A publisher of self-assembly kits supplies a chain of science museum shops, which renews its range every year. It needs a pocket-size wooden model of a six-wheel planetary rover for its space shelf. Buyers are adults and teenagers. They build it at a table, push it about a desk and keep paper clips or an eraser in its hold.

The rover has to look busy and believable, with a camera, solar panels and a ladder, but nothing on it is powered. All six wheels must roll. It must steer: turning one end by finger should lead the whole model round a curve without wheels dragging sideways. The hold must shut, and stay open by itself while it is being filled.

The shops keep no spares and sell no accessories. Everything needed must therefore come in the pack, nothing small may get lost in it, and the buyer must need no glue and no tools. The model lives in ordinary dry rooms.

| Target or limit | Value |
|---|---|
| Kits a year | 20,000 |
| Built size, hold shut (length × width × height) | at most 100 × 70 × 75 mm |
| Built mass | at most 50 g |
| Inside of the chain's shelf pack | 275 × 100 × 9 mm |
| Load in the hold | 30 g |
| Clear way into the hold | at least 20 × 30 mm |
| Curve radius at the middle of the body, both ways | at most 160 mm |
| Finger force at a wheel to steer | at most 2 N |
| Smooth table top, friction 0.2 | wheels roll, not slide |
| Careless hand, anywhere on the outside | 25 N without breakage |
| Finger on the edge of the open lid | 2 N |
| Building time | at most 1 hour |

The designer's answer:

### The hand is the load, the pack is the mould

Model and contents weigh about 70 g, or 0.7 N. A careless hand brings 25 N, so handling sizes the wood. I allow 30 MPa in bending along the face grain of birch plywood, to be confirmed on samples.

The pack is 9 mm deep and the rover is not, so it must travel as flat pieces. Two boards of 255 × 95 × 3 mm stack to 6 mm. Each piece hangs in its board on bridges of 0.4 mm until the builder presses it out, so nothing rattles loose.

| Choice | Option | At the brief's limits | Result |
|---|---|---|---|
| Sheet | 2 mm | mast and rails lose a third or more of their strength | no |
| | 3 mm | 63 mm wide | chosen |
| | 4 mm | wheel stacks make it 73 mm wide | no |
| Cutting | router only | a 1 mm cutter can't make 0.15 mm slits or sharp square holes | details only |
| | steel die | can't follow the sheet and fit of each batch | no |
| | laser | path can be corrected for each batch | chosen |
| Steering | front axle only | on a 160 mm curve the two fixed axles each slip about 15.1/160 = 5° | no |
| | one diagonal link between the ends | middle wheels can't help to steer | no |
| | crossed links through a sliding middle axle | all axles point to one centre | chosen |

### Three axles, one centre

The end beams turn 12° in opposite directions on king pins 60.4 mm apart. The curve radius is 30.2 / tan 12° = 142 mm. Two crossed links join each end beam to the middle beam, one above the beams and one below. Turning the front pushes the middle beam 3.1 to 3.3 mm sideways, and that turns the rear. A fixed middle beam would lock the links.

The links push 15.1 mm off the middle slide, so the slide could cock. A yoke in the middle beam has a bar 23.4 mm long, running in a chassis slot. It jams only at a friction of 23.4 / (2 × 15.1) = 0.77, above what I expect of dry plywood. At full lock crossed links disagree by about 0.15 mm along their length; the play of 0.23 mm at each pin takes that up.

A peg on each upper link meets the ends of a chassis window at 12°, so each end has its own stop.

Wheel room sets two sizes:

- **Axle pitch, 30.2 mm.** At full lock the treads would touch at 28.2 mm.
- **Middle shoulders, 1 mm further out than the end ones.** At full shift the middle wheels clear the floor's edge by 0.8 mm. On the shorter shoulders they would rub.

### Round holes, square stubs

Every joint that turns is a rectangular stub on its corners in a round hole. A wheel stub is 4.4 × 3 mm, 5.3 mm across corners, in a bore of 5.5 mm. With dry friction of 0.5 the wheel needs 0.5 × 2.7 / 11.4 = 0.12 from the table, plus some rubbing at the washers.

Each stub steps down twice. The thrust washer stops on the first step and the cap on the second, so the builder can't clamp the wheel. Only three sheets lie between the steps, with 0.7 mm of end float. At 3.2 mm a sheet, 0.1 mm is still left.

A wheel is two 22.8 mm discs with 32 round teeth, drawn half a tooth apart but free to turn separately.

### A body that keys together

Tabs are 0.1 mm wider than their notches, with rounded tips and a slit that lets them give. Plates that lie face to face are joined by flat keys pushed in from inside.

The hold is 35 mm wide outside, with a roof opening of 24.2 × 34 mm. Two leaves cover it; swung right back, they stay open by their weight. A finger pressing 2 N on the open rear leaf levers it over the ladder's top, 6.35 mm from the hinge, and lifts each ring with 2 × (22.3 − 6.35) / 6.35 / 2 = 2.5 N. A single leaf about 40 mm long would double that.

Camera and solar panels are dummies. There are no cables, hoses or bought parts.

| Pieces | Material | Process | What it asks of the shape |
|---|---|---|---|
| Beams, links, yoke, pivot keys | 3 mm birch plywood | laser | face grain along the length, in the yoke along its legs |
| Wheel discs, washers, caps, knobs | same | laser; wheel rim slots routed | 1 mm slots with round ends |
| Floor, chassis, roof, walls, other plates | same | laser; narrow vents routed, rivet holes drilled, seams scored | lasered panes at least 2.35 mm wide; drills of 0.8 and 1.5 mm; scores 0.3 mm deep on the outer face |
| Mast, ladder, brackets, clips, hinge rings, keys | same | laser; small details routed or scored | tabs flush with the far face |

The shop's laser leaves no closed opening narrower than 0.7 of the sheet, hence the router and drills.

### Building it

1. Stand the walls in the floor, then add tail and back plates.
2. Key the chassis under the floor. Lay the yoke in its slot, close it with the guide spacer, and press on the roof.
3. Add cheeks, the finished bonnet, bumper and hatches.
4. Hook the lower links into the beams, tilted by 30°. Drop in the upper links, then push in the pivot keys and their spacers.
5. Press this running gear on to the body. Once keyed, the beams can't tilt far enough to release the hooks.
6. Fit wheels, panels, mast and ladder.

The pieces pull apart again for repair, though each refit loosens the grip.

### Against the brief

| Target | Verdict |
|---|---|
| 20,000 a year | Suits the laser; rate and price not costed |
| 100 × 70 × 75 mm | Met: 90.6 × 63 × 64.5 mm |
| 50 g | Estimated at 40 g; to be weighed |
| Pack, 275 × 100 × 9 mm | Two boards of 255 × 95 mm, 6 mm together, go in; that they hold all 90 pieces isn't shown until their layout is drawn |
| 30 g load | Met when standing: on the middle axle alone, 0.15 × 18.9 / 6.6 = 0.4 MPa of the 30 allowed. Paper clips can slip out through the cheeks' windows, up to 8.4 mm high, and through the louvres in walls and tail; a bulkhead must close off the nose, and the louvres must be scored, not cut through. Lifted by the roof, the floor hangs on friction; to be tested |
| 20 × 30 mm way in | Met: 24.2 × 34 mm |
| 160 mm curve | 142 mm both ways if the rear axle follows fully; play may hold it back, to be tested |
| 2 N to steer | Estimated 25 N mm / 24 mm = 1 N; to be tested |
| Wheels roll | Estimated 0.12 plus washer rub; to be tested |
| 25 N anywhere | **Missed** at mast, ladder and wheel caps; knobs too, at about 17 N; roof edge over the end axles, vent bars and press fits to be tested |
| 2 N on open lid | 2.5 N a ring at mid-edge, more on one ring at a corner; grip to be tested there |
| 1 hour | 90 pieces at 30 s is 45 minutes; to be tested |
| No glue, no tools | Every joint is pressed, hooked or trapped by other pieces; whether fingers can press them all home is to be tested |

On the 25 N:

- **Roof, pressed over the middle axle.** Six wheels share it, and an end beam sees 4.2 × 24 / 19.5 = 5 MPa beside its bore, the middle beam 4.2 × 18.9 / 6.6 = 12 MPa beside its yoke mortises. Pressed over one end axle, that axle's beam sees 15 MPa. At the roof's edge it is worse: the nearer wheel takes 25 × (24 + 17.5) / 48 = 21.6 N. So an end beam has 13 mm of wood beside the bore in all, which gives 21.6 × 24 / (13 × 3² / 6) = 27 MPa; 4.4 mm would see 79 MPa. The arms are widest at the bore and weakest beside a link's pin hole, where 6.4 mm gives 21.6 × 13.1 / (6.4 × 3² / 6) = 29 MPa. That is close to my allowance; to be tested at that edge, king pin included.
- **Mast.** Its 2.5 × 3 mm post takes about 4 N at the camera.
- **Ladder.** Its two rails take about 7 N at the foot; the grip of the forks may let go sooner, to be tested.
- **Knobs.** Pushed forward or back at the outer disc, the leaf's 2.6 mm stub sees 25 × 6.1 / (3 × 2.6² / 6) = 45 MPa. It must widen to 3.4 mm, and the ring bores and knob holes with it. The hinge line must then rise from 2.2 to 2.5 mm above the roof, or the stub's corners would rub there.
- **Wheel cap against the steering stop.** 25 N becomes 25 × 28.8 / 10.2 = 71 N at a link pin and, added to the push itself, up to 90 N at the king pin. I expect a failure well below 25 N at the cap; the limit is to be tested. The stop must move from the link to the end beam itself, well out from the king pin. The stop's place and the load on the king pin have to be worked out, and it may cost wheel room. Against a push forward or back the stub holds wherever the stop sits: at the thrust washer's step it sees 25 × 11.2 / (3 × 4.4² / 6) = 29 MPa, where a 4 mm stub would see 35 MPa. The washer's seat behind it, 5.2 mm wide, sees 25 × 14.4 / (3 × 5.2² / 6) = 27 MPa.
- **Wheel cap, pushed up or down with the body held.** The stub now bends across its 3 mm: 25 × 11.2 / (4.4 × 3² / 6) = 42 MPa at the step and 25 × 14.4 / (5.2 × 3² / 6) = 46 MPa at the seat. An end beam sees 25 × 17.9 / (6.4 × 3² / 6) = 47 MPa beside a link's pin hole and 25 × 28.8 / 19.5 = 37 MPa beside its bore. So an end axle's cap takes about 16 N. For 25 N the wood must grow to 6.2 mm at the step, 8 mm at the seat, 10 mm beside the pin hole and 16 mm beside the bore. The middle beam has only 4.4 mm beside each yoke mortise and would need 13.2 mm there without the yoke's help; how much of the bending the yoke takes has to be worked out. Washers, wheel bores and hubs must grow with it, and a wheel would then need 0.5 × 3.4 / 11.4 = 0.15 from the table, plus the rubbing.

I would keep the slender mast and ladder because thick ones would spoil the look at this size, but both miss the 25 N. So I ask the publisher: may they break at about 4 N and 7 N, or should they be thicker and plainer? The other weak spot is the press fit. Its 0.1 mm is small beside the scatter of sheet and laser, so each batch needs gauged sheet and a measured kerf. Dry rooms call for no coating, but the grip must also be tested after the wood has dried out. In notches at a plate's edge, only friction holds the tab.

Still open, and not yet in the model that follows:

- **Steering stop.** Its move to the end beam holds up release.
- **Wheel stubs and beams.** Their widening for a cap pushed up or down holds up release too.
- **Hatch stubs, nose bulkhead and scored louvres.** All have to be drawn before release.
- **Mast and ladder.** Release waits for the publisher's answer.

design.py (build123d, millimetres) builds the pieces and their assembly, and ends with product, the parts list, where each made piece names the folder of its shop programs. Its other words: bodies: what moves as one, the first standing still; joins: how the copies of a body hold; joints: a tree, each at 0 in the pose drawn; stops: copies that meet at the end of a range; loops: pins that close a linkage; rolls: how it runs on the floor; order: each copy with the way it comes from, and how far; show: about six seconds of the product at work; along: threaded on before the wire is fixed; carries: the load of its use; yearly: how many are made in a year; spec: the ratings, loads, sizes and flows of such a product; tools: tool points with their payload. Part 1 of 2:

FILE: design.py
"""Six-wheel Mars buggy: a glueless kit of flat parts, laser-cut from 3 mm birch plywood.

+x is the vehicle's left, the nose points to -y, and the origin lies under the middle axle.
Every piece is drawn flat on its own XY plane, one sheet thick, and is cut with the face grain along its loaded length.
The kit is sold as two press-out boards, in which the pieces hang on bridges.
"""

from math import atan, cos, degrees, hypot, radians, sin, sqrt, tan

from build123d import *


# Sheet and fits
T = 3.0  # sanded three-ply, gauged for each batch
GRADE = 0.1  # the sheets of a batch lie within this of T, and the running gear stays free at twice as much
KERF = 0.15  # a slit is one pass of the beam; measured for each batch, because it sets every press fit
BRIDGE = 0.4  # uncut wood that keeps a piece in its board until the builder presses it out
GRIP = 0.1  # a tab is this much wider than its notch or hole
PLAY = 0.2
TAB, WIDE_TAB, TIP_R = 3.0, 3.8, 0.7
KEY_HEAD = (5.0, 1.3)
JOURNAL, BORE = 4.4, 5.5  # wheel stubs and king pins run on their corners
LEAD_IN = (0.5, 0.1)  # length and depth of the taper ahead of a step
PANE = 2.35  # panes and louvres that are nearly this wide are opened to it
CUTTER = 1.0  # narrower vents are routed in the board, with round corners
RIVET, BOLT = 0.8, 1.5  # dummy fastener holes are drilled in the board, in two sizes
SCORE = 0.3  # the closed slits that mark panel seams are scored this deep on the outer face

FACE = Plane.XY.offset(T)
SIDES = (1, -1)  # left, right

# Wheels
WHEEL_R, TEETH, TOOTH_R, TOOTH_DEPTH = 11.4, 32, 0.48, 1.1
HUB_R, WINDOW_R, RIM_SLOT_R, RIM_SLOT_ANGLE = 4.9, 7.5, 8.8, 29
SPOKES, SPOKE_W = 8, 1.2
SPOKE_WAVE = [(4.4, 0.1), (5.3, 0.2), (6.2, -0.1), (7.9, -0.3)]  # radius and sway of a spoke's centre line
WASHER_D = 8.3

# Running gear
AXLE_PITCH = 30.2
END_SHOULDER, MIDDLE_SHOULDER = 14.4, 15.4  # the middle axle makes the full width, and its wheels clear the hold at full lock
END_LUG_R, MIDDLE_LUG_R, LUG_BLEND_R = 4.0, 4.3, 1.5
BEAM_HALF, BEAM_WAIST, BLEND_R = 2.6, 3.5, 4.0
BOSS_R, END_WAIST = 9.25, 7.5  # an end beam keeps 13 of wood beside its bore, for a hand on the roof's edge
# Out from a beam's shoulder. Thrust washer and cap each stop on a cut step, so only three sheets share the wheel's end float
FLOAT = 0.7
THRUST_X = T + PLAY
CAP_X = THRUST_X + 3 * T + FLOAT
DISC_X = [THRUST_X + k * (T + FLOAT / 3) for k in (1, 2)]
PIN_X, PIN_Y = 10.9, 4.2
PIN_W, PIN_HOLE = 2.9, 4.4  # a link's pin runs on its corners
LINK_SPAN = hypot(2 * PIN_X, AXLE_PITCH - 2 * PIN_Y)
LINK_H, LINK_END = T - PLAY - GRADE, 2.5
HOOK, HOOK_H, HOOK_HEEL = 1.4, 1.3, 1.4  # a lower link hangs by this hook over each lug
HOOK_TILT, HOOK_PIVOT = 30, 0.4  # it passes the lug only when so tilted, about a line this far above the beam's underside
PIVOT_HEAD = (7.4, 2.0)
HEAD_GAP, PIVOT_SLIT = 0.3, 1.2
KING_PINS = [(0, -AXLE_PITCH), (0, AXLE_PITCH)]
STEER = 12  # full lock
PEG, PEG_WINDOW = (4.0, 2.6), 4.2  # each upper link's peg meets the ends of a window in the chassis at full lock
# The links push half an axle pitch off the middle slide, which would cock only at a friction of YOKE_BAR / AXLE_PITCH
YOKE_BAR, YOKE_BAR_H, YOKE_X, YOKE_LEG, GUIDE_PLAY = 23.4, 2.3, 7.6, 4.2, 0.25
GUIDE_Y, GUIDE_EYE, GUIDE_W = 5.4, 6.4, 4.6
CHASSIS_HALF, CHASSIS_WAIST, CHASSIS_END, CHASSIS_TIP = 11.0, 16.0, 33.8, 5.0
CHASSIS_EAR, EAR_ROOT = (17.0, 4.2), 7.0
CHASSIS_KEYS, GUIDE_KEYS = [(6, -18.5), (-6, 18.5)], [(0, -GUIDE_Y), (0, GUIDE_Y)]  # beside the paths of links and beam

# Heights
AXLE_Z = WHEEL_R
BEAM_Z = AXLE_Z - T / 2
SPACER_Z = BEAM_Z + T + PLAY / 2
CHASSIS_Z = SPACER_Z + T
FLOOR_Z = CHASSIS_Z + T
SILL_Z = FLOOR_Z + T
EAVE_Z = SILL_Z + 27.5
ROOF_Z = EAVE_Z + T

# Hold; the walls are drawn in y and z
HALF = 17.5
WALL_FRONT, WALL_BACK, KNEE_Z = -7.2, 39.5, 37.5
FLOOR_BACK = WALL_BACK - (KNEE_Z - SILL_Z)  # the tail slopes at 45 degrees
TAIL_LENGTH = hypot(WALL_BACK - FLOOR_BACK, KNEE_Z - SILL_Z)
SILL_TABS = [(-0.3, TAB), (16.6, TAB)]
EAVE_TABS = [(3.1, TAB), (30.0, WIDE_TAB)]
TAIL_TABS = [(6.3, TAB), (16.5, WIDE_TAB)]  # down the slope from the knee
BACK_TAB_Z = 43.5
GRILLE_Y, GRILLE_Z, GRILLE_PITCH, GRILLE_ROW, GRILLE_BAR = 10.0, 27.9, 5.2, 3.05, 0.9
TAIL_GRILLE, TAIL_GRILLE_PITCH = -16.4, 5.5
LOUVRE_FRONT, LOUVRE_BACK, LOUVRE_Z, LOUVRE_BAR = 20.8, 36.1, 32.8, 1.0
PORT, PORT_D, PORT_RING = (-1.6, 44.6), 3.2, 2.8
BOX_Z, BOX_SIZE = 34.5, (18.0, 6.6)
PANEL_Y, PANEL_SIZE, PANEL_TILT, PANEL_TOP, BRACKET_PITCH = 15.6, (24.4, 10.0), 30, 50.0, 11.4
BRACKET_Z, BRACKET_FOOT = 45.5, 40.7
MAST_Y, MAST_TABS, WALL_RIVETS = -3.3, (29.8, 37.8), (29.6, 37.1)
ROOF_EAR, ROOF_OPENING = -9.0, (24.2, 34.0)

# Hatches
HINGE_Y, HINGE_PITCH = -2.85, 41.2
ROOF_MID = HINGE_Y + HINGE_PITCH / 2
HINGE_RISE = 2.2  # a leaf's heel swings clear of the roof
HINGE_Z = ROOF_Z + HINGE_RISE
RING_R, RING_BORE, RING_X = 4.0, 4.3, 13.1
RING_FOOT, RING_SLIT = 4.6, (1.2, 2.5)  # place and depth of the two slits that let the foot's flanks give
HATCH_STUB, SEAM_STEP, SEAM_GAP = 2.6, 1.9, 0.4
HATCH_REACH = HINGE_PITCH / 2 + SEAM_STEP - SEAM_GAP / 2
HATCH_DROOP = degrees(atan((HINGE_RISE - T / 2) / HATCH_REACH))  # a shut leaf lies on the roof at its tip
HATCH_OPEN = {"front": 171, "rear": 174.5}  # right back, the leaves lie on the V plate and the ladder
HATCH_VENTS = [((-7.7, 13.7), (-4.8, 16.5)), ((-7.0, 9.9), (3.3, 20.4)), ((-3.8, 4.4), (7.8, 16.3)), ((-1.8, 2.0), (7.8, 12.0)), ((2.2, 2.0), (5.3, 5.6))]
KNOB_R, KNOB_TEETH, KNOB_X = 4.7, 40, HALF + PLAY

# Nose; a cheek is drawn along its own length, the bonnet and what it carries in x and up the slope
TAPER, SLOPE, LEAN = 15, 35, 17.5
CHEEK_BACK, CHEEK_FOOT, CHEEK_TOP_Z = 1.0, 27.6, 49.2
CHEEK_SLOPE = degrees(atan(tan(radians(SLOPE)) * cos(radians(TAPER))))
CHEEK_LEAN = degrees(atan(tan(radians(LEAN)) / cos(radians(TAPER))))
CHEEK_SILL_TABS, CHEEK_TOP_TABS = (8.1, 20.3), (11.2, 25.4)
BONNET_TAPER = degrees(atan(tan(radians(TAPER)) * cos(radians(SLOPE))))
BONNET_HALF = HALF - CHEEK_BACK * sin(radians(TAPER))
BONNET_TOP, BONNET_END, TONGUE_HALF = 1.0, -33.6, 13.9
FLOOR_FRONT, NOSE_TAB = -32.9, 4.0
BUMPER_H, BUMPER_DROP, BUMPER_NOTCHES = 12.7, 2.8, (3.5, 2.8)  # the slanted tabs of floor and bonnet meet the notches' ends
PLANET_S, PLANET_D, PLANET_KEYS = -13.3, 14.0, 6.4
VEE_KEY, VEE_ANGLE, VEE_ARM = (9.6, -4.5), 34, 5.8
BROW_S = -30.9

# Ladder
RAIL_X, RAIL_W, LADDER_Y, LADDER_FOOT, LADDER_TOP = 7.35, 2.2, 44.7, 13.3, 54.0
RUNGS, RUNG_PITCH, RUNG_H = 4, 6.2, 2.1
CLIP_R, CLIP_CENTRE = 3.7, 2.9


def polar(radius, angle):
    return radius * cos(radians(angle)), radius * sin(radians(angle))


def shift(angle):
    """How far the links push the middle beam toward +x when the front beam turns by angle."""
    pin = Vector(PIN_X, PIN_Y).rotate(Axis.Z, angle)
    return pin.X + PIN_X - sqrt(LINK_SPAN**2 - (AXLE_PITCH - PIN_Y - pin.Y) ** 2)


SHIFT = [shift(STEER), shift(-STEER)]


def peg_stop(angle):
    """Three corners of the chassis window round the front upper link's peg at full lock. The peg's face meets the edge between the last two."""
    way = -1 if angle > 0 else 1
    pin = Vector(0, -AXLE_PITCH) + Vector(-PIN_X, PIN_Y).rotate(Axis.Z, angle)
    along = (Vector(PIN_X + shift(angle), -PIN_Y) - pin).normalized()
    ahead, aside = along * way * PEG[0] / 2, along.rotate(Axis.Z, 90 * way) * PEG_WINDOW / 2
    return [tuple(pin + along * LINK_SPAN / 2 + corner)[:2] for corner in (-ahead - aside, ahead - aside, ahead + aside)]


def tab(width=TAB, length=T, split=T - KERF):
    """A tab that rises along +y from the origin: rounded tips lead it in, and a slit lets it give."""
    with BuildSketch(mode=Mode.PRIVATE) as shape:
        Rectangle(width + GRIP, length, align=(Align.CENTER, Align.MIN))
        fillet(shape.vertices().group_by(Axis.Y)[-1], TIP_R)
        slit((0, length - split), (0, length + 1))
    return shape.sketch


def land(width, length):
    """A seat or journal that rises along +y from the origin. A taper leads onto it, and its end is the step that stops the next piece."""
    half = [(width / 2, 0), (width / 2, length - LEAD_IN[0]), (width / 2 - LEAD_IN[1], length)]
    with BuildSketch(mode=Mode.PRIVATE) as shape:
        outline(*half, *[(-x, y) for x, y in half[::-1]])
    return shape.sketch


def line(*points, mode=Mode.ADD):
    """The track of the beam, one kerf wide."""
    for a, b in zip(points, points[1:]):
        SlotCenterPoint((Vector(a) + Vector(b)) / 2, b, KERF, mode=mode)


def arc(a, b, c, width=KERF, mode=Mode.ADD):
    SlotArc(Edge.make_three_point_arc(a, b, c), width, mode=mode)


def slit(*points):
    line(*points, mode=Mode.SUBTRACT)


def outline(*points, mode=Mode.ADD):
    """A polygon, whichever way round its corners are listed."""
    area = sum(a[0] * b[1] - b[0] * a[1] for a, b in zip(points, points[1:] + points[:1]))
    return Polygon(*(points if area > 0 else points[::-1]), align=None, mode=mode)


def window(*points):
    outline(*points, mode=Mode.SUBTRACT)


def vent(a, b):
    """A slot of the cutter's width."""
    SlotCenterPoint((Vector(a) + Vector(b)) / 2, b, CUTTER, mode=Mode.SUBTRACT)


def routed(*points):
    """A window whose corners keep the cutter's radius."""
    with BuildSketch(mode=Mode.PRIVATE) as shape:
        outline(*points)
        fillet(shape.vertices(), CUTTER / 2)
    add(shape.sketch, mode=Mode.SUBTRACT)


def holes(diameter, *places):
    with Locations(*places):
        Circle(diameter / 2, mode=Mode.SUBTRACT)


def mortises(*places, size=(T, T), angle=0):
    with Locations(*places):
        Rectangle(*size, rotation=angle, mode=Mode.SUBTRACT)


def grille(x, y, pitch):
    with Locations((x, y)), GridLocations(pitch, GRILLE_ROW, 3, 2):
        Rectangle(pitch - GRILLE_BAR, PANE, mode=Mode.SUBTRACT)


def grille_frame(x, y, pitch):
    half = (3 * pitch - GRILLE_BAR) / 2
    for side in SIDES:
        line((x + side * (half + 1.2), y - 2.4), (x + side * (half + 1.2), y + 2.4))
    line((x - half, y - 3.6), (x + half, y - 3.6))


def make_wheel_disc():
    pitch = 360 / TEETH
    # Round teeth and round gaps that run into each other without a corner
    tip, root = Vector(WHEEL_R - TOOTH_R, 0), Vector(polar(WHEEL_R - TOOTH_DEPTH, pitch / 2))
    out = root.normalized()
    gap_r = ((root - tip).length ** 2 - TOOTH_R**2) / (2 * (TOOTH_R - (root - tip).dot(out)))
    flank = tip + (root + out * gap_r - tip).normalized() * TOOTH_R
    before = Vector(flank.X, -flank.Y)
    with BuildPart() as part:
        with BuildSketch():
            with BuildLine():
                for k in range(TEETH):
                    a, b, c, d = (p.rotate(Axis.Z, k * pitch) for p in (before, Vector(WHEEL_R, 0), flank, root))
                    ThreePointArc(a, b, c)
                    ThreePointArc(c, d, before.rotate(Axis.Z, (k + 1) * pitch))
            make_face()
            Circle(WINDOW_R, mode=Mode.SUBTRACT)
            for k in range(SPOKES):
                a, b, c, d = (Vector(p).rotate(Axis.Z, k * 360 / SPOKES) for p in SPOKE_WAVE)
                first = Edge.make_three_point_arc(a, b, c)
                SlotArc(Wire([first, Edge.make_tangent_arc(c, first % 1, d)]), SPOKE_W)
                between = (k + 0.5) * 360 / SPOKES
                arc(*[polar(RIM_SLOT_R, between + end * RIM_SLOT_ANGLE / 2) for end in (-1, 0, 1)], CUTTER, Mode.SUBTRACT)
            Circle(HUB_R)
            Circle(BORE / 2, mode=Mode.SUBTRACT)
        extrude(amount=T)
    return part.part


def washer(width):
    with BuildPart() as part:
        with BuildSketch():
            Circle(WASHER_D / 2)
            mortises((0, 0), size=(width, T))
        extrude(amount=T)
    return part.part


def make_washer():
    return washer(2 * BEAM_HALF - GRIP)


def make_thrust_washer():
    """The wheel runs against it."""
    return washer(JOURNAL - GRIP)


def make_wheel_cap():
    """Also the spacer on each end pivot."""
    return washer(TAB)


def make_guide_spacer():
    """Bridges the chassis slot under the yoke: it rests the body on the middle beam, and carries that beam when lifted"""
    with BuildPart() as part:
        with BuildSketch():
            Rectangle(GUIDE_W, 2 * GUIDE_Y)
            with Locations(*GUIDE_KEYS):
                Circle(GUIDE_EYE / 2)
            mortises(*GUIDE_KEYS)
        extrude(amount=T)
    return part.part


def make_guide_yoke():
    """Stands in the middle beam. Its bar slides in the chassis slot and keeps the beam square"""
    clear = T + 2 * PLAY
    with BuildPart() as part:
        with BuildSketch() as shape:
            with Locations((0, clear)):
                Rectangle(YOKE_BAR, YOKE_BAR_H, align=(Align.CENTER, Align.MIN))
            fillet(shape.vertices().group_by(Axis.Y)[-1], TIP_R)
            with Locations((YOKE_X - (TAB + GRIP) / 2, 0)):
                Rectangle(YOKE_LEG, clear, align=(Align.MIN, Align.MIN))
            with Locations(Location((YOKE_X, 0), 180)):
                add(tab())
            mirror(about=Plane.YZ)
        extrude(amount=T)
    return part.part


def beam(shoulder, lug_r, sides, boss):
    """An axle beam with link lugs on the sides named (+y, -y). Each stub steps down twice, for the thrust washer and for the cap."""
    lug_x = shoulder - lug_r
    waist = END_WAIST if boss else BEAM_WAIST
    with BuildSketch(mode=Mode.PRIVATE) as shape:
        Rectangle(2 * shoulder, 2 * BEAM_HALF)
        if boss:
            Circle(BOSS_R)
        for side in sides:
            with Locations((0, side * waist / 2)):
                Rectangle(2 * lug_x, waist)
            for end in SIDES:
                with Locations((end * lug_x, side * PIN_Y)):
                    Circle(lug_r)
                outline((end * lug_x, 0), (end * shoulder, 0), (end * shoulder, side * PIN_Y), (end * lug_x, side * PIN_Y))
        for y, radius in ((BEAM_HALF, BLEND_R), (waist, LUG_BLEND_R)):
            if corners := [v for v in shape.vertices() if abs(abs(v.Y) - y) < 1e-6 and abs(v.X) < lug_x]:
                fillet(corners, radius)
        with Locations(*[Location((end * shoulder, 0), -end * 90) for end in SIDES]):
            add(land(2 * BEAM_HALF, THRUST_X))
            add(land(JOURNAL, CAP_X))
            add(tab(length=CAP_X + T + 0.2))
        holes(PIN_HOLE, *[(x, side * PIN_Y) for x in (-PIN_X, PIN_X) for side in sides])
    return shape.sketch


def make_end_beam():
    with BuildPart() as part:
        with BuildSketch():
            add(beam(END_SHOULDER, END_LUG_R, [1], boss=True))
            holes(BORE, (0, 0))
        extrude(amount=T)
    return part.part


def make_middle_beam():
    with BuildPart() as part:
        with BuildSketch():
            add(beam(MIDDLE_SHOULDER, MIDDLE_LUG_R, [-1, 1], boss=False))
            mortises((-YOKE_X, 0), (YOKE_X, 0))
        extrude(amount=T)
    return part.part


def link(*pin, peg=False):
    """A bar that stands on edge, with a pin at each end. pin: its outline, out along the bar and up from it."""
    with BuildPart() as part:
        with BuildSketch() as shape:
            outline(*[(LINK_SPAN / 2 + out, up) for out, up in pin])
            mirror(about=Plane.YZ)
            Rectangle(LINK_SPAN + 2 * LINK_END, LINK_H, align=(Align.CENTER, Align.MAX))
            if peg:
                with Locations((0, -LINK_H)):
                    Rectangle(*PEG, align=(Align.CENTER, Align.MAX))
                chamfer(shape.vertices().group_by(Axis.Y)[0], 0.4)
        extrude(amount=T)
    return part.part


def make_upper_link():
    """Lies on the beams, and the chassis keeps it there. Its peg is the steering stop of its end beam."""
    half, tip, lead = PIN_W / 2, T + PLAY, 0.4
    return link((half, 0), (half, tip - lead), (half - lead, tip), (lead - half, tip), (-half, tip - lead), (-half, 0), peg=True)


def make_lower_link():
    """Hangs on two hooks. Once the beams are keyed to the chassis they can't tilt far enough to let go."""
    half, neck = PIN_W / 2, T + PLAY + GRADE
    tip = neck + HOOK_H
    back = (tip - HOOK_HEEL) * tan(radians(HOOK_TILT + 2)) - half
    return link((half, 0), (half, neck), (half + HOOK, neck), (half + HOOK, tip - 0.4), (half + HOOK - 0.4, tip), (back, tip), (-half, HOOK_HEEL), (-half, 0))


def make_pivot_key():
    """King pin. The spacer stops on the journal's step, which sets the beam's end play; the shank is solid where the chassis grips it."""
    journal = SPACER_Z - BEAM_Z + HEAD_GAP
    with BuildPart() as part:
        with BuildSketch() as shape:
            width, height = PIVOT_HEAD
            with BuildLine():
                Polyline((-width / 2, -height / 3), (-width / 2, 0), (width / 2, 0), (width / 2, -height / 3))
                ThreePointArc((width / 2, -height / 3), (0, -height), (-width / 2, -height / 3))
            make_face()
            fillet(shape.vertices(), 0.35)
            add(land(JOURNAL, journal))
            add(tab(length=journal + 2 * T, split=PIVOT_SLIT))
        extrude(amount=T)
    return part.part


def key(layers):
    with BuildPart() as part:
        with BuildSketch() as shape:
            Rectangle(*KEY_HEAD, align=(Align.CENTER, Align.MAX))
            fillet(shape.vertices().group_by(Axis.Y)[0], TIP_R)
            add(tab(length=layers * T))
        extrude(amount=T)
    return part.part


def make_short_key():
    return key(2)


def make_long_key():
    return key(3)


def make_chassis():
    with BuildPart() as part:
        with BuildSketch() as shape:
            quarter = [CHASSIS_EAR, (CHASSIS_HALF, EAR_ROOT), (CHASSIS_HALF, CHASSIS_WAIST), (CHASSIS_TIP, CHASSIS_END)]
            half = [*[(x, -y) for x, y in quarter[::-1]], *quarter]
            outline(*half, *[(-x, y) for x, y in half[::-1]])
            fillet(shape.vertices(), 1.5)
            mortises(*KING_PINS, *CHASSIS_KEYS, *GUIDE_KEYS)
            # The ends of the yoke's slot stop the middle beam
            mortises((sum(SHIFT) / 2, 0), size=(YOKE_BAR + SHIFT[1] - SHIFT[0], T + GUIDE_PLAY))
            for end in SIDES:
                window(*[(end * x, end * y) for lock in (STEER, -STEER) for x, y in peg_stop(lock)])
                routed((-1.4, end * 26.7), (1.4, end * 26.7), (0, end * 23.5))
                for side in SIDES:
                    vent((side * 4.3, end * 27.0), (side * 2.4, end * 22.0))
        extrude(amount=T)
    return part.part


def make_floor():
    taper = Location((HALF, WALL_FRONT), -90 - TAPER)
    with BuildPart() as part:
        with BuildSketch():
            nose = HALF - (WALL_FRONT - FLOOR_FRONT) * tan(radians(TAPER))
            outline((0, FLOOR_FRONT), (nose, FLOOR_FRONT), (HALF, WALL_FRONT), (HALF, FLOOR_BACK), (0, FLOOR_BACK))
            for y, width in SILL_TABS:
                mortises((HALF, y), size=(2 * T, width))
            mortises(*[taper * Pos(u, 0) for u in CHEEK_SILL_TABS], size=(TAB, 2 * T))
            mirror(about=Plane.YZ)
            with Locations(Location((0, FLOOR_FRONT), 180)):
                add(tab(NOSE_TAB, T + 0.2))
            mortises(*CHASSIS_KEYS, *GUIDE_KEYS)
        extrude(amount=T)
    return part.part


def wall(mast):
    """A side wall, outer face up as on the left. With mast it has mortises where the other has rivet holes."""
    tail = Location((WALL_BACK, KNEE_Z), -135)
    rake = LOUVRE_BACK - 39.3  # y less z along the slanted ends of the louvres
    seam_y = -0.9
    with BuildPart(mode=Mode.PRIVATE) as part:
        with BuildSketch():
            outline((WALL_FRONT, SILL_Z), (FLOOR_BACK, SILL_Z), (WALL_BACK, KNEE_Z), (WALL_BACK, EAVE_Z), (WALL_FRONT, EAVE_Z))
            tabs = [(Location((y, SILL_Z), 180), width) for y, width in SILL_TABS]
            tabs += [(Location((y, EAVE_Z)), width) for y, width in EAVE_TABS]
            tabs += [(tail * Pos(down, 0), width) for down, width in TAIL_TABS]
            for place, width in [*tabs, (Location((WALL_BACK, BACK_TAB_Z), -90), TAB)]:
                with Locations(place):
                    add(tab(width))
            # Five louvres; the lower three follow the tail
            window((24.3, 43.4), (LOUVRE_BACK, 43.4), (LOUVRE_BACK, 44.0), (34.7, 43.4 + PANE), (24.3, 43.4 + PANE))
            routed((6.2, 40.6), (LOUVRE_BACK, 40.6), (LOUVRE_BACK, 42.0), (6.2, 42.0))
            for z in (LOUVRE_Z + LOUVRE_BAR + k * (PANE + LOUVRE_BAR) for k in range(2)):
                window((LOUVRE_FRONT, z), (z + rake, z), (z + PANE + rake, z + PANE), (LOUVRE_FRONT, z + PANE))
            with BuildSketch(mode=Mode.SUBTRACT) as pane:
                outline((LOUVRE_FRONT, LOUVRE_FRONT - rake), (LOUVRE_Z + rake, LOUVRE_Z), (LOUVRE_FRONT, LOUVRE_Z))
                fillet(pane.vertices().sort_by(Axis.Y)[0], 3.0)
            grille(GRILLE_Y, GRILLE_Z, GRILLE_PITCH)
            holes(PORT_D, PORT)
            mortises((GRILLE_Y, BOX_Z), *[(PANEL_Y + side * BRACKET_PITCH / 2, BRACKET_Z) for side in SIDES])
            for z in MAST_TABS if mast else ():
                mortises((MAST_Y, z))
            for z in () if mast else WALL_RIVETS:
                holes(BOLT, (-3.9, z))
                vent((seam_y, z - 0.8), (seam_y, z + 0.5))
        extrude(amount=T)
        with BuildSketch(FACE):
            grille_frame(GRILLE_Y, GRILLE_Z, GRILLE_PITCH)
            for angles in ((-25, 45, 115), (155, 225, 295)):
                arc(*[Vector(PORT) + Vector(polar(PORT_RING, a)) for a in angles])
            line((3.8, 46.4), (3.8, 42.7), (3.0, 41.8), (1.5, 41.3), (-0.3, 39.9))
            for low, high in [(z - 1.4, z + 1.4) for z in MAST_TABS] if mast else ((25.6, 27.5), (31.2, 35.2)):
                line((seam_y, low), (seam_y, high))
        extrude(amount=-SCORE, mode=Mode.SUBTRACT)
    return part.part


def make_left_wall():
    return wall(mast=False)


def make_right_wall():
    return mirror(wall(mast=True), about=Plane.YZ)


def make_right_cheek():
    top = Location((CHEEK_BACK, CHEEK_TOP_Z), -CHEEK_SLOPE)
    fall, lean = tan(radians(CHEEK_SLOPE)), tan(radians(CHEEK_LEAN))
    rise = (CHEEK_TOP_Z - SILL_Z - (CHEEK_FOOT - CHEEK_BACK) * fall) / (1 + fall * lean)
    post, sill, rivet_pitch = 5.8, 27.2, 4.95
    with BuildPart() as part:
        with BuildSketch():
            outline((CHEEK_BACK, SILL_Z), (CHEEK_FOOT, SILL_Z), (CHEEK_FOOT + rise * lean, SILL_Z + rise), (CHEEK_BACK, CHEEK_TOP_Z))
            with Locations(*[Location((u, SILL_Z), 180) for u in CHEEK_SILL_TABS], *[top * Pos(u, 0) for u in CHEEK_TOP_TABS]):
                add(tab())
            window((post, 31.5), (14.9, 31.5), (15.9, 33.1), (post, 39.9))
            window((post, sill), (12.6, sill), (14.2, 30.1), (post, 30.1))
            window((14.7, sill), (22.7, sill), (23.0, 28.3), (17.3, 32.1))
            holes(BOLT, (4.0, 41.5), (4.0, 26.9), (25.2, 26.9))
            holes(RIVET, *[(7.0 + k * rivet_pitch, 24.8) for k in range(4)], *[top * Pos(9.3 + k * rivet_pitch, -2.7) for k in range(5)])
        extrude(amount=T)
        with BuildSketch(FACE):
            line((3.0, 29.0), (3.0, 39.4))
        extrude(amount=-SCORE, mode=Mode.SUBTRACT)
    return part.part


def make_left_cheek():
    return mirror(make_right_cheek(), about=Plane.YZ)


def make_roof():
    back = WALL_BACK + T
    with BuildPart() as part:
        with BuildSketch():
            ear = TONGUE_HALF + PLAY
            outline((0, WALL_FRONT), (ear, WALL_FRONT), (ear, ROOF_EAR), (HALF, ROOF_EAR), (HALF, back), (0, back))
            for y, width in EAVE_TABS:
                mortises((HALF, y), size=(2 * T, width))
            mortises((RING_X + T / 2, HINGE_Y), (RING_X + T / 2, HINGE_Y + HINGE_PITCH), size=(T + GRADE, RING_FOOT))
            mirror(about=Plane.YZ)
            with Locations((0, ROOF_MID)):
                RectangleRounded(*ROOF_OPENING, 1.5, mode=Mode.SUBTRACT)
        extrude(amount=T)
    return part.part


def make_back_plate():
    with BuildPart() as part:
        with BuildSketch():
            with Locations((0, EAVE_Z)):
                Rectangle(2 * HALF, EAVE_Z - KNEE_Z - PLAY, align=(Align.CENTER, Align.MAX))
            mortises((-HALF, BACK_TAB_Z), (HALF, BACK_TAB_Z), size=(2 * T, TAB))
            mortises((-RAIL_X, BACK_TAB_Z), (RAIL_X, BACK_TAB_Z))
        extrude(amount=T)
    return part.part


def make_tail_plate():
    """Drawn from the knee, with y up the slope."""
    louvre = (24.4, PANE)
    with BuildPart() as part:
        with BuildSketch():
            Rectangle(2 * HALF, TAIL_LENGTH, align=(Align.CENTER, Align.MAX))
            for down, width in TAIL_TABS:
                mortises((-HALF, -down), (HALF, -down), size=(2 * T, width))
            mortises((0, -8.0), size=louvre)
            with BuildSketch(mode=Mode.SUBTRACT) as pane:
                with Locations((0, -11.5)):
                    Rectangle(*louvre)
                fillet(pane.vertices().group_by(Axis.Y)[0], 1.9)
            grille(0, TAIL_GRILLE, TAIL_GRILLE_PITCH)
            holes(BOLT, (-11.7, -16.8), (11.7, -16.8))
        extrude(amount=T)
        with BuildSketch(FACE):
            grille_frame(0, TAIL_GRILLE, TAIL_GRILLE_PITCH)
            line((-11.6, -3.6), (-10.1, -5.5), (10.1, -5.5), (11.6, -3.6))
        extrude(amount=-SCORE, mode=Mode.SUBTRACT)
    return part.part


def nose_keys():
    """The mortises that bonnet and V plate share."""
    for side in SIDES:
        mortises((side * VEE_KEY[0], VEE_KEY[1]), angle=-side * VEE_ANGLE)
        mortises((0, PLANET_S + side * PLANET_KEYS / 2))


def make_bonnet():
    edge = Location((BONNET_HALF, 0), -90 - BONNET_TAPER)
    narrow = tan(radians(BONNET_TAPER))
    vent_s, vent_pitch, cell = -25.2, 2.35, 0.95
    with BuildPart() as part:
        with BuildSketch():
            outline(
                (0, BONNET_END), (BONNET_HALF + BONNET_END * narrow, BONNET_END), (BONNET_HALF - narrow, -1),
                (TONGUE_HALF, -1), (TONGUE_HALF, BONNET_TOP), (0, BONNET_TOP),
            )
            # The cheeks lean through these notches, so they are deeper than the sheet
            mortises(*[edge * Pos(u, 0) for u in CHEEK_TOP_TABS], size=(TAB, 2 * (T + 0.5)))
            with BuildSketch(mode=Mode.SUBTRACT):
                with BuildLine():
                    ThreePointArc((7.0, -11.2), (9.4, -17.0), (2.2, -22.3))
                    ThreePointArc((2.2, -22.3), (6.3, -18.3), (7.0, -11.2))
                make_face()
            mirror(about=Plane.YZ)
            with Locations(Location((0, BONNET_END), 180)):
                add(tab(NOSE_TAB, T + 0.2))
            window((-7.0, -2.7), (-4.0, -6.9), (4.0, -6.9), (7.0, -2.7))
            cells = [(-2, 1), (-1, 0), (0, 1), (0, -1), (1, 0), (2, -1)]
            for i, j in cells:
                centre = Vector(i * vent_pitch * cos(radians(30)), vent_s + j * vent_pitch / 2)
                routed(*[tuple(centre + Vector(polar(cell, 60 * k)))[:2] for k in range(6)])
            holes(RIVET, *[(side * x, s) for side in (-1, 1) for x, s in ((2.0, -23.4), (5.9, vent_s))])
            nose_keys()
            mortises((0, BROW_S))
        extrude(amount=T)
    return part.part


def make_vee_plate():
    spread = tan(radians(VEE_ANGLE))
    half = VEE_ARM / 2 / cos(radians(VEE_ANGLE))
    with BuildPart() as part:
        with BuildSketch():
            top, foot = (VEE_KEY[0] + (s - VEE_KEY[1]) * spread for s in (BONNET_TOP, PLANET_S))
            outline((foot - half, PLANET_S), (foot + half, PLANET_S), (top + half, BONNET_TOP), (top - half, BONNET_TOP))
            holes(RIVET, (12.3, -1.3))
            mirror(about=Plane.YZ)
            with Locations((0, PLANET_S)):
                Circle(PLANET_D / 2)
            outline((-3.4, -19.0), (-1.1, -21.8), (1.1, -21.8), (3.4, -19.0))
            nose_keys()
        extrude(amount=T)
    return part.part


def make_planet():
    """Keyed fast on the V plate."""
    with BuildPart() as part:
        with BuildSketch():
            Circle(PLANET_D / 2)
            mortises((0, -PLANET_KEYS / 2), (0, PLANET_KEYS / 2))
            holes(RIVET, (5.8, -1.0))
            vent((-5.3, 1.3), (-5.1, 2.1))
            arc((-4.2, -1.1), (-3.5, -1.3), (-2.7, -1.2), CUTTER, Mode.SUBTRACT)
        extrude(amount=T)
    return part.part


def make_brow():
    """Drawn about its key."""
    with BuildPart() as part:
        with BuildSketch() as shape:
            outline((0, -5.8), (8.4, -5.8), (10.5, 3.0), (0, 3.0))
            fillet(shape.vertices().sort_by(Axis.X)[-1], 1.2)
            window((2.7, -1.0), (3.7, -2.8), (7.0, -2.8), (7.8, -1.7), (7.3, -0.1))
            holes(RIVET, (3.0, 1.3), (7.9, 1.3), (4.4, -4.4), (6.6, -4.4))
            slit((1.5, -3.2), (3.6, -6.4))
            mirror(about=Plane.YZ)
            mortises((0, 0))
        extrude(amount=T)
    return part.part


def make_bumper():
    with BuildPart() as part:
        with BuildSketch():
            outline((0, 0), (10.9, 0), (8.8, BUMPER_H), (0, BUMPER_H))
            vent((3.6, 6.2), (6.3, 9.5))
            vent((4.1, 3.1), (6.9, 6.3))
            routed((3.1, 8.7), (4.9, 10.8), (3.1, 10.8))
            routed((6.0, 2.6), (8.0, 2.6), (7.7, 4.5))
            holes(RIVET, (7.5, 11.5), (8.3, 6.7), (9.0, 1.9))
            mirror(about=Plane.YZ)
            for edge, depth in zip((0, BUMPER_H), BUMPER_NOTCHES):
                mortises((0, edge), size=(NOSE_TAB, 2 * depth))
        extrude(amount=T)
    return part.part


def hatch(knob_side):
    """A leaf that reaches along +y from its hinge line. Turned half round, its stepped edge fits the other leaf's."""
    long, short = HATCH_REACH, HATCH_REACH - 2 * SEAM_STEP
    heel, notch, inner, border = -HATCH_STUB / 2, RING_R + PLAY, RING_X - PLAY, 14.7
    edge = {1: short, -1: long}
    with BuildPart(mode=Mode.PRIVATE) as part:
        with BuildSketch() as shape:
            outline(
                (inner, heel), (inner, notch), (HALF, notch), (HALF, short), (13.0, short), (9.2, long), (1.9, long),
                (-1.9, short), (-9.2, short), (-13.0, long), (-HALF, long), (-HALF, notch), (-inner, notch), (-inner, heel),
            )
            for side in SIDES:
                end = KNOB_X + 2 * T if side == knob_side else RING_X + T
                with Locations(Location((side * inner, 0), -side * 90)):
                    Rectangle(HATCH_STUB, end - inner, align=(Align.CENTER, Align.MIN))
                fillet([v for v in shape.vertices() if abs(v.X - side * end) < 1e-6], 0.4)
                vent((side * border, edge[side] - 3.4), (side * (border - 0.2), edge[side] - 1.3))
                holes(RIVET, (side * 11.4, 6.0))
            for a, b in HATCH_VENTS:
                vent(a, b)
        extrude(amount=T)
        with BuildSketch(FACE):
            for side in SIDES:
                line((side * border, 5.9), (side * border, edge[side] - 6.5))
                line((side * border, edge[side] - 5.3), (side * border, edge[side] - 4.2))  # the point of the wedge-shaped vent
                line((side * 10.0, 7.6), (side * 11.7, 10.6), (side * 11.7, short - 0.1 - side * 0.6))
                line((side * 10.8, 1.8), (side * 6.7, 1.8), (side * 8.8, 5.6))
        extrude(amount=-SCORE, mode=Mode.SUBTRACT)
    return part.part


def make_front_hatch():
    return hatch(knob_side=1)


def make_rear_hatch():
    return hatch(knob_side=-1)


def make_hinge_ring():
    with BuildPart() as part:
        with BuildSketch() as shape:
            Circle(RING_R)
            with Locations((0, -HINGE_RISE)):
                Rectangle(2 * RING_R, RING_R, align=(Align.CENTER, Align.MAX), mode=Mode.SUBTRACT)
                Rectangle(RING_FOOT + GRIP, T, align=(Align.CENTER, Align.MAX))
            fillet(shape.vertices().group_by(Axis.Y)[0], TIP_R)
            for side in SIDES:
                slit((side * RING_SLIT[0], RING_SLIT[1] - HINGE_RISE - T), (side * RING_SLIT[0], -HINGE_RISE - T - 1))
            holes(RING_BORE, (0, 0))
        extrude(amount=T)
    return part.part


def make_knob_disc():
    with BuildPart() as part:
        with BuildSketch():
            outline(*[polar(KNOB_R - 0.3 * (k % 2), k * 180 / KNOB_TEETH) for k in range(2 * KNOB_TEETH)])
            mortises((0, 0), size=(HATCH_STUB - GRIP, T))
        extrude(amount=T)
    return part.part


def make_solar_panel():
    x, y = 11.0, 3.75  # the frame round the cells
    with BuildPart() as part:
        with BuildSketch():
            Rectangle(*PANEL_SIZE)
            mortises((-BRACKET_PITCH / 2, 0), (BRACKET_PITCH / 2, 0))
        extrude(amount=T)
        with BuildSketch(FACE):
            for side in SIDES:
                line((side * 8.4, 0), (side * x, 0))
                for up in SIDES:
                    line((side * 1.3, up * y), (side * x, up * y), (side * x, up * 1.0))
            line((-2.7, 0), (2.7, 0))
            line((0, -3.5), (0, 3.5))
        extrude(amount=-SCORE, mode=Mode.SUBTRACT)
    return part.part


def make_panel_bracket():
    """Drawn out from the wall's face, at its true height."""
    slope = Location((0, PANEL_TOP), PANEL_TILT - 90)
    toe = (slope * Pos(PANEL_SIZE[1] - 0.3, 0)).position
    with BuildPart() as part:
        with BuildSketch():
            outline((0, BRACKET_FOOT), (toe.X - 1, BRACKET_FOOT), (toe.X, toe.Y), (0, PANEL_TOP))
            with Locations(Location((0, BRACKET_Z), 90), slope * Pos(PANEL_SIZE[1] / 2, 0)):
                add(tab())
        extrude(amount=T)
    return part.part


def make_side_box():
    with BuildPart() as part:
        with BuildSketch():
            RectangleRounded(*BOX_SIZE, 1.5)
            mortises((0, 0))
            for turn in (-1, 1):
                routed(*[(turn * x, turn * y) for x, y in ((3.4, -0.3), (7.5, -0.3), (7.5, 1.4), (2.6, 1.4))])
        extrude(amount=T)
    return part.part


def make_mast():
    """Drawn out from the wall's face, at its true height."""
    inner, outer, eye = 2.4, 4.9, (5.8, 62.0)
    with BuildPart() as part:
        with BuildSketch():
            outline((inner, 25.0), (outer, 25.0), (outer, 58.0), (inner, 58.0))
            for z, height in ((26.0, 2.0), (34.1, 2.3), (50.3, 4.8)):
                with Locations(((inner + outer) / 2, z)):
                    Rectangle(outer - inner + 0.6, height)
            # Camera head on its stepped neck
            with Locations((eye[0], 59.8)):
                RectangleRounded(10.2, 4.0, 0.3)
            with BuildLine():
                ThreePointArc((eye[0] - 3.7, 61.0), (eye[0], 64.5), (eye[0] + 3.7, 61.0))
                Line((eye[0] + 3.7, 61.0), (eye[0] - 3.7, 61.0))
            make_face()
            outline((outer, 55.0), (5.9, 55.2), (6.7, 55.6), (6.7, 56.3), (7.2, 56.5), (7.2, 58.0), (outer, 58.0))
            holes(2.5, eye)
            vent((3.9, 56.8), (3.9, 57.3))
            # Cable loop
            with BuildSketch() as loop:
                outline((outer, 42.0), (9.6, 53.7), (outer, 55.4))
                fillet(loop.vertices().sort_by(Axis.X)[-1], 1.8)
                window((outer, 45.2), (8.1, 53.1), (outer, 54.2))
                fillet(loop.vertices().sort_by_distance((8.1, 53.1))[0], 0.9)
            for z in MAST_TABS:
                outline((0, z - 2.4), (inner, z - 1.9), (inner, z + 1.9), (0, z + 2.4))
                with Locations(Location((0, z), 90)):
                    add(tab())
        extrude(amount=T)
        with BuildSketch(FACE):
            arc((eye[0] - 2.1, 60.7), (eye[0], 59.6), (eye[0] + 2.1, 60.7))
        extrude(amount=-SCORE, mode=Mode.SUBTRACT)
    return mirror(part.part, about=Plane.YZ)


def make_ladder():
    clip_low, clip_high = BACK_TAB_Z - T / 2, BACK_TAB_Z + T / 2
    with BuildPart() as part:
        with BuildSketch():
            with Locations((RAIL_X, clip_high)):
                Rectangle(RAIL_W, clip_high - LADDER_FOOT - 3, align=(Align.CENTER, Align.MAX))
            with BuildSketch() as head:
                with Locations((RAIL_X, clip_high)):
                    Rectangle(3.7, LADDER_TOP - clip_high, align=(Align.CENTER, Align.MIN))
                fillet(head.vertices().group_by(Axis.Y)[-1], 1.3)
            with Locations((RAIL_X, 49.0)):
                Rectangle(5.0, 1.8)
            with Locations((RAIL_X, LADDER_FOOT + 3.6)):
                SlotOverall(7.2, 3.1, rotation=90)
            with Locations((RAIL_X, 52.3)):
                RectangleRounded(1.8, 1.4, CUTTER / 2, mode=Mode.SUBTRACT)
            mirror(about=Plane.YZ)
            with Locations(*[(0, clip_low - k * RUNG_PITCH) for k in range(RUNGS)]):
                Rectangle(2 * RAIL_X, RUNG_H, align=(Align.CENTER, Align.MAX))
            arc((-6.2, 17.3), (0, 16.1), (6.2, 17.3), 1.6)
        extrude(amount=T)
        with BuildSketch(FACE):
            for x in (-RAIL_X, RAIL_X):
                line((x, 46.9), (x, 49.9))
                line((x, 15.1), (x, 18.5))
        extrude(amount=-SCORE, mode=Mode.SUBTRACT)
    return part.part


def make_ladder_clip():
    """A fork that reaches along +y from the back plate and grips a rail."""
    with BuildPart() as part:
        with BuildSketch():
            with Locations((0, CLIP_CENTRE)):
                Circle(CLIP_R)
            Rectangle(2 * CLIP_R, CLIP_R, align=(Align.CENTER, Align.MAX), mode=Mode.SUBTRACT)
            with Locations((0, LADDER_Y - WALL_BACK - T)):
                Rectangle(RAIL_W - GRIP, 2 * CLIP_R, align=(Align.CENTER, Align.MIN), mode=Mode.SUBTRACT)
            with Locations(Location((0, 0), 180)):
                add(tab())
        extrude(amount=T)
    return part.part


def frame(origin, x_dir, z_dir):
    return Location(Plane(origin, x_dir, z_dir))


def across(x, y=0, z=0):
    """A sheet that stands lengthwise, from x to x + T."""
    return frame((x, y, z), (0, 1, 0), (1, 0, 0))


def facing(origin, way):
    """An upright sheet whose outer face looks that way."""
    return frame(origin, Vector(0, 0, 1).cross(Vector(way)), way)


def near(x, side):
    """Where a lengthwise sheet begins whose inner face is x from the middle."""
    return x if side > 0 else -x - T


AXLES = {"front": -AXLE_PITCH, "middle": 0, "rear": AXLE_PITCH}
SHOULDERS = {"front": END_SHOULDER, "middle": MIDDLE_SHOULDER, "rear": END_SHOULDER}
CENTRED, ON_END = Pos(0, 0, -T / 2), Rot(90, 0, 0) * Pos(0, 0, -T / 2)
BONNET = Location((0, WALL_FRONT - CHEEK_BACK * cos(radians(TAPER)), CHEEK_TOP_Z), (SLOPE, 0, 0))
BUMPER = Location((0, WALL_FRONT - CHEEK_FOOT * cos(radians(TAPER)), SILL_Z), (90 + LEAN, 0, 0)) * Pos(0, -BUMPER_DROP)
TAIL = frame((0, WALL_BACK, KNEE_Z), (-1, 0, 0), (0, 1, -1))
CHEEKS = [facing((side * HALF, WALL_FRONT, 0), polar(side, -side * TAPER)) * Pos(0, 0, -T) for side in SIDES]
PANELS = [
    frame((side * HALF, PANEL_Y, PANEL_TOP), (0, side, 0), (side * cos(radians(PANEL_TILT)), 0, sin(radians(PANEL_TILT)))) * Pos(0, -PANEL_SIZE[1] / 2)
    for side in SIDES
]
HINGES = [Pos(0, HINGE_Y + k * HINGE_PITCH, HINGE_Z) * Rot(0, 0, 180 * k) * Rot(-HATCH_DROOP, 0, 0) for k in range(2)]
WHEELS = [(axle, side, layer) for axle in AXLES for side in SIDES for layer in range(2)]
# Name, the end beam's pin, the middle beam's pin, and whether it lies over (1) or under (-1) the beams
LINKS = [
    (f"{end} {level} link", (way * over * PIN_X, way * (AXLE_PITCH - PIN_Y)), (-way * over * PIN_X, way * PIN_Y), over)
    for level, over in (("upper", 1), ("lower", -1))
    for end, way in (("front", -1), ("rear", 1))
]


def link_place(a, b, over):
    along = (Vector(b) - Vector(a)).normalized()
    middle = (Vector(a) + Vector(b)) / 2 + Vector(0, 0, AXLE_Z + over * (T + PLAY) / 2)
    return frame(middle, along, along.cross(Vector(0, 0, -over))) * CENTRED

if __name__ == "__main__":
    disc, inner_washer, thrust_washer, cap = make_wheel_disc(), make_washer(), make_thrust_washer(), make_wheel_cap()
    end_beam, upper_link, lower_link, pivot_key = make_end_beam(), make_upper_link(), make_lower_link(), make_pivot_key()
    short_key, long_key, ring, knob = make_short_key(), make_long_key(), make_hinge_ring(), make_knob_disc()
    panel, bracket, box, clip = make_solar_panel(), make_panel_bracket(), make_side_box(), make_ladder_clip()
    assembly = Compound(children=[
        Location((0, 0, FLOOR_Z)) * make_floor(),  # Floor-1
        Location((0, 0, CHASSIS_Z)) * make_chassis(),  # Chassis-1
        facing((HALF - T, 0, 0), (1, 0, 0)) * make_left_wall(),  # Left wall-1
        facing((T - HALF, 0, 0), (-1, 0, 0)) * make_right_wall(),  # Right wall-1
        CHEEKS[0] * make_left_cheek(),  # Left cheek-1
        CHEEKS[1] * make_right_cheek(),  # Right cheek-1
        Location((0, 0, EAVE_Z)) * make_roof(),  # Roof-1
        facing((0, WALL_BACK, 0), (0, 1, 0)) * make_back_plate(),  # Back plate-1
        TAIL * make_tail_plate(),  # Tail plate-1
        BONNET * make_bonnet(),  # Bonnet-1
        BONNET * Pos(0, 0, T) * make_vee_plate(),  # Vee plate-1
        BONNET * Pos(0, PLANET_S, 2 * T) * make_planet(),  # Planet-1
        BONNET * Pos(0, BROW_S, T) * make_brow(),  # Brow-1
        BUMPER * make_bumper(),  # Bumper-1
        *[BONNET * Pos(0, PLANET_S + side * PLANET_KEYS / 2) * ON_END * long_key for side in SIDES],  # Long key
        *[BONNET * Pos(side * VEE_KEY[0], VEE_KEY[1]) * Rot(0, 0, -side * VEE_ANGLE) * ON_END * short_key for side in SIDES],  # Short key
        BONNET * Pos(0, BROW_S) * Rot(0, 0, 90) * ON_END * short_key,  # Short key-3
        *[frame((side * (HALF - T), GRILLE_Y, BOX_Z), (0, 0, 1), (side, 0, 0)) * ON_END * short_key for side in SIDES],  # Short key
        *[Location((x, y, SILL_Z), (180, 0, 0)) * ON_END * short_key for x, y in CHASSIS_KEYS],  # Short key
        *[Location((x, y, SILL_Z), (180, 0, 0)) * ON_END * long_key for x, y in GUIDE_KEYS],  # Long key
        *[across(near(HALF, side), GRILLE_Y, BOX_Z) * box for side in SIDES],  # Side box
        *[facing((side * HALF, PANEL_Y + k * BRACKET_PITCH / 2, 0), (0, -side, 0)) * CENTRED * bracket for side in SIDES for k in (-1, 1)],  # Panel bracket
        *[place * panel for place in PANELS],  # Solar panel
        facing((-HALF, MAST_Y, 0), (0, -1, 0)) * CENTRED * make_mast(),  # Mast-1
        *[Location((side * RAIL_X, WALL_BACK + T, BACK_TAB_Z)) * CENTRED * clip for side in SIDES],  # Ladder clip
        facing((0, LADDER_Y, 0), (0, 1, 0)) * make_ladder(),  # Ladder-1
        *[across(near(RING_X, side), HINGE_Y + k * HINGE_PITCH, HINGE_Z) * ring for k in range(2) for side in SIDES],  # Hinge ring
        HINGES[0] * CENTRED * make_front_hatch(),  # Front hatch-1
        HINGES[1] * CENTRED * make_rear_hatch(),  # Rear hatch-1
        *[hinge * across(near(KNOB_X + k * T, side)) * knob for hinge, side in zip(HINGES, SIDES) for k in range(2)],  # Knob disc
        *[Location((0, way * AXLE_PITCH, BEAM_Z), (0, 0, 90 + way * 90)) * end_beam for way in (-1, 1)],  # End beam
        Location((0, 0, BEAM_Z)) * make_middle_beam(),  # Middle beam-1
        facing((0, 0, BEAM_Z + T), (0, -1, 0)) * CENTRED * make_guide_yoke(),  # Guide yoke-1
        *[link_place(a, b, over) * upper_link for _, a, b, over in LINKS[:2]],  # Upper link
        *[link_place(a, b, over) * lower_link for _, a, b, over in LINKS[2:]],  # Lower link
        *[Location((x, y, BEAM_Z - HEAD_GAP)) * ON_END * pivot_key for x, y in KING_PINS],  # Pivot key
        *[Location((x, y, SPACER_Z)) * cap for x, y in KING_PINS],  # Spacer
        Location((0, 0, SPACER_Z)) * make_guide_spacer(),  # Guide spacer-1
        *[across(near(SHOULDERS[axle], side), y, AXLE_Z) * inner_washer for axle, y in AXLES.items() for side in SIDES],  # Washer
        *[across(near(SHOULDERS[axle] + THRUST_X, side), y, AXLE_Z) * thrust_washer for axle, y in AXLES.items() for side in SIDES],  # Thrust washer
        *[facing((side * (SHOULDERS[axle] + DISC_X[k]), AXLES[axle], AXLE_Z), (side, 0, 0)) * Rot(0, 0, k * 180 / TEETH) * disc for axle, side, k in WHEELS],  # Wheel disc
        *[across(near(SHOULDERS[axle] + CAP_X, side), y, AXLE_Z) * cap for axle, y in AXLES.items() for side in SIDES],  # Wheel cap
    ])


def copies(piece, *numbers):
    return [f"{piece}-{n}" for n in numbers]


def put(names, way=None, travel=12):
    return {"put": names, **({"from": list(way), "travel": travel} if way else {})}


def hook_on(name, pin, other_pin, tilt):
    """Joins a lower link and a beam at pin: name slides on tilted, and swings level about the link's end."""
    out = (Vector(pin) - Vector(other_pin)).normalized()
    axis = Vector(UP).cross(out)
    way = Vector(UP).rotate(Axis((0, 0, 0), axis), tilt) if tilt > 0 else Vector(DOWN)
    return {**put([name], way), "turn": {"at": list(Vector(*pin, BEAM_Z + HOOK_PIVOT) + out * LINK_END), "axis": list(axis), "angle": tilt}}


def normal(place, sign=1):
    return [round(sign * v, 6) for v in Plane(place).z_dir]


PIECES = [
    "Floor", "Chassis", "Left wall", "Right wall", "Left cheek", "Right cheek", "Roof", "Back plate", "Tail plate", "Bonnet", "Vee plate", "Planet",
    "Brow", "Bumper", "Long key", "Short key", "Side box", "Panel bracket", "Solar panel", "Mast", "Ladder clip", "Ladder",
    "Hinge ring", "Front hatch", "Rear hatch", "Knob disc", "End beam", "Middle beam", "Upper link", "Lower link", "Pivot key",
    "Wheel disc", "Washer", "Thrust washer", "Spacer", "Guide spacer", "Guide yoke", "Wheel cap",
]
FOLDERS = {"Spacer": "wheel_cap"}
BEAMS = {"front": "End beam-1", "middle": "Middle beam-1", "rear": "End beam-2"}
WALLS = {1: "Left wall-1", -1: "Right wall-1"}
HATCHES = {"front": "Front hatch-1", "rear": "Rear hatch-1"}
DISCS = {f"{axle} {'left' if side > 0 else 'right'} wheel {('inner', 'outer')[k]}": f"Wheel disc-{n}" for n, (axle, side, k) in enumerate(WHEELS, 1)}
ON_BEAM = {axle: [c for piece in ("Washer", "Thrust washer", "Wheel cap") for c in copies(piece, 2 * n + 1, 2 * n + 2)] for n, axle in enumerate(AXLES)}
ON_BEAM["middle"].append("Guide yoke-1")
LINK_COPIES = copies("Upper link", 1, 2) + copies("Lower link", 1, 2)
UP, DOWN, BACK = (0, 0, 1), (0, 0, -1), (0, 1, 0)

PRESSED = [
    *[(wall_copy, plate) for wall_copy in WALLS.values() for plate in ("Floor-1", "Roof-1", "Back plate-1", "Tail plate-1")],
    *[(piece, plate) for piece in ("Left cheek-1", "Right cheek-1", "Bumper-1") for plate in ("Floor-1", "Bonnet-1")],
    *[(k, plate) for k in copies("Long key", 1, 2) for plate in ("Bonnet-1", "Vee plate-1", "Planet-1")],
    *[(k, plate) for k in copies("Short key", 1, 2) for plate in ("Bonnet-1", "Vee plate-1")],
    ("Short key-3", "Bonnet-1"), ("Short key-3", "Brow-1"),
    *[(f"Short key-{3 + n}", plate) for n, side in enumerate(SIDES, 1) for plate in (WALLS[side], f"Side box-{n}")],
    *[(k, plate) for k in copies("Short key", 6, 7) for plate in ("Floor-1", "Chassis-1")],
    *[(k, plate) for k in copies("Long key", 3, 4) for plate in ("Floor-1", "Chassis-1", "Guide spacer-1")],
    *[(b, plate) for n, side in enumerate(SIDES, 1) for b in copies("Panel bracket", 2 * n - 1, 2 * n) for plate in (WALLS[side], f"Solar panel-{n}")],
    ("Mast-1", "Right wall-1"),
    *[(c, plate) for c in copies("Ladder clip", 1, 2) for plate in ("Back plate-1", "Ladder-1")],
    *[(r, "Roof-1") for r in copies("Hinge ring", 1, 2, 3, 4)],
    *[(leaf, k) for n, leaf in enumerate(HATCHES.values(), 1) for k in copies("Knob disc", 2 * n - 1, 2 * n)],
    *[(f"Pivot key-{n}", plate) for n in (1, 2) for plate in ("Chassis-1", f"Spacer-{n}")],
    *[(BEAMS[axle], w) for axle in AXLES for w in ON_BEAM[axle]],
]

product = {
    "name": "Mars buggy, six-wheel plywood rover",
    "yearly": 20000,
    "pieces": {name: {"folder": FOLDERS.get(name, name.lower().replace(" ", "_")), "material": "plywood", "finish": "plywood"} for name in PIECES},
    "bodies": {
        "body": ["Floor-1"],
        **{f"{axle} beam": [BEAMS[axle], *ON_BEAM[axle]] for axle in AXLES},
        **{name: [copy] for (name, *_), copy in zip(LINKS, LINK_COPIES)},
        **{name: [copy] for name, copy in DISCS.items()},
        **{f"{end} hatch": [leaf, *copies("Knob disc", 2 * n - 1, 2 * n)] for n, (end, leaf) in enumerate(HATCHES.items(), 1)},
    },
    # Tabs are pinched on their two cut sides, not all round, and in a notch at a plate's edge only friction keeps them in
    "joins": [[a, b, "press"] for a, b in PRESSED],
    "joints": [
        {"name": "front steering", "type": "hinge", "on": "body", "moves": "front beam", "at": [0, AXLES["front"], AXLE_Z], "axis": UP, "range": [-STEER, STEER]},
        {"name": "middle shift", "type": "slide", "on": "body", "moves": "middle beam", "at": [0, 0, AXLE_Z], "axis": [1, 0, 0], "range": SHIFT},
        {"name": "rear steering", "type": "hinge", "on": "body", "moves": "rear beam", "at": [0, AXLES["rear"], AXLE_Z], "axis": UP, "range": [-STEER, STEER]},
        *[{"name": name, "type": "hinge", "on": f"{name.split()[0]} beam", "moves": name, "at": [*a, AXLE_Z], "axis": UP} for name, a, b, over in LINKS],
        *[
            {"name": name, "type": "hinge", "on": f"{axle} beam", "moves": name, "at": [side * (SHOULDERS[axle] + DISC_X[k] + T / 2), AXLES[axle], AXLE_Z], "axis": [1, 0, 0]}
            for name, (axle, side, k) in zip(DISCS, WHEELS)
        ],
        {"name": "front hatch", "type": "hinge", "on": "body", "moves": "front hatch", "at": [0, HINGE_Y, HINGE_Z], "axis": [1, 0, 0], "range": [0, HATCH_OPEN["front"]]},
        {"name": "rear hatch", "type": "hinge", "on": "body", "moves": "rear hatch", "at": [0, HINGE_Y + HINGE_PITCH, HINGE_Z], "axis": [-1, 0, 0], "range": [0, HATCH_OPEN["rear"]]},
    ],
    # All lug holes are round: where a slot is named, the pin's play takes up the 0.15 by which crossed links disagree at full lock
    "loops": [
        {"between": ["middle beam", name], "at": [*b, AXLE_Z], "axis": UP, **({"type": "slot", "along": list((Vector(b) - Vector(a)).normalized())} if b[0] > 0 else {})}
        for name, a, b, over in LINKS
    ],
    "stops": [
        *[{"joint": f"{end} steering", "at": side * STEER, "between": [f"Upper link-{n}", "Chassis-1"]} for n, end in enumerate(("front", "rear"), 1) for side in SIDES],
        *[{"joint": "middle shift", "at": end, "between": ["Guide yoke-1", "Chassis-1"]} for end in SHIFT],
        *[{"joint": f"{end} hatch", "at": 0, "between": [leaf, "Roof-1"]} for end, leaf in HATCHES.items()],
        *[{"joint": f"{end} hatch", "at": HATCH_OPEN[end], "between": [HATCHES[end], rest]} for end, rest in (("front", "Vee plate-1"), ("rear", "Ladder-1"))],
    ],
    "tools": [{"on": "Floor-1", "at": [0, GRILLE_Y, SILL_Z], "payload_kg": 0.03}],
    "carries": [{"on": ["Floor-1"], "newtons": 0.3}],
    "spec": {"size": [90, 62, None], "grams": 40, "work": [{"drive": "front steering", "by": "finger", "out": "rear steering", "travel": 2 * STEER}]},
    "rolls": {"along": [0, -1, 0], "wheels": [[name, copy] for name, copy in DISCS.items()]},
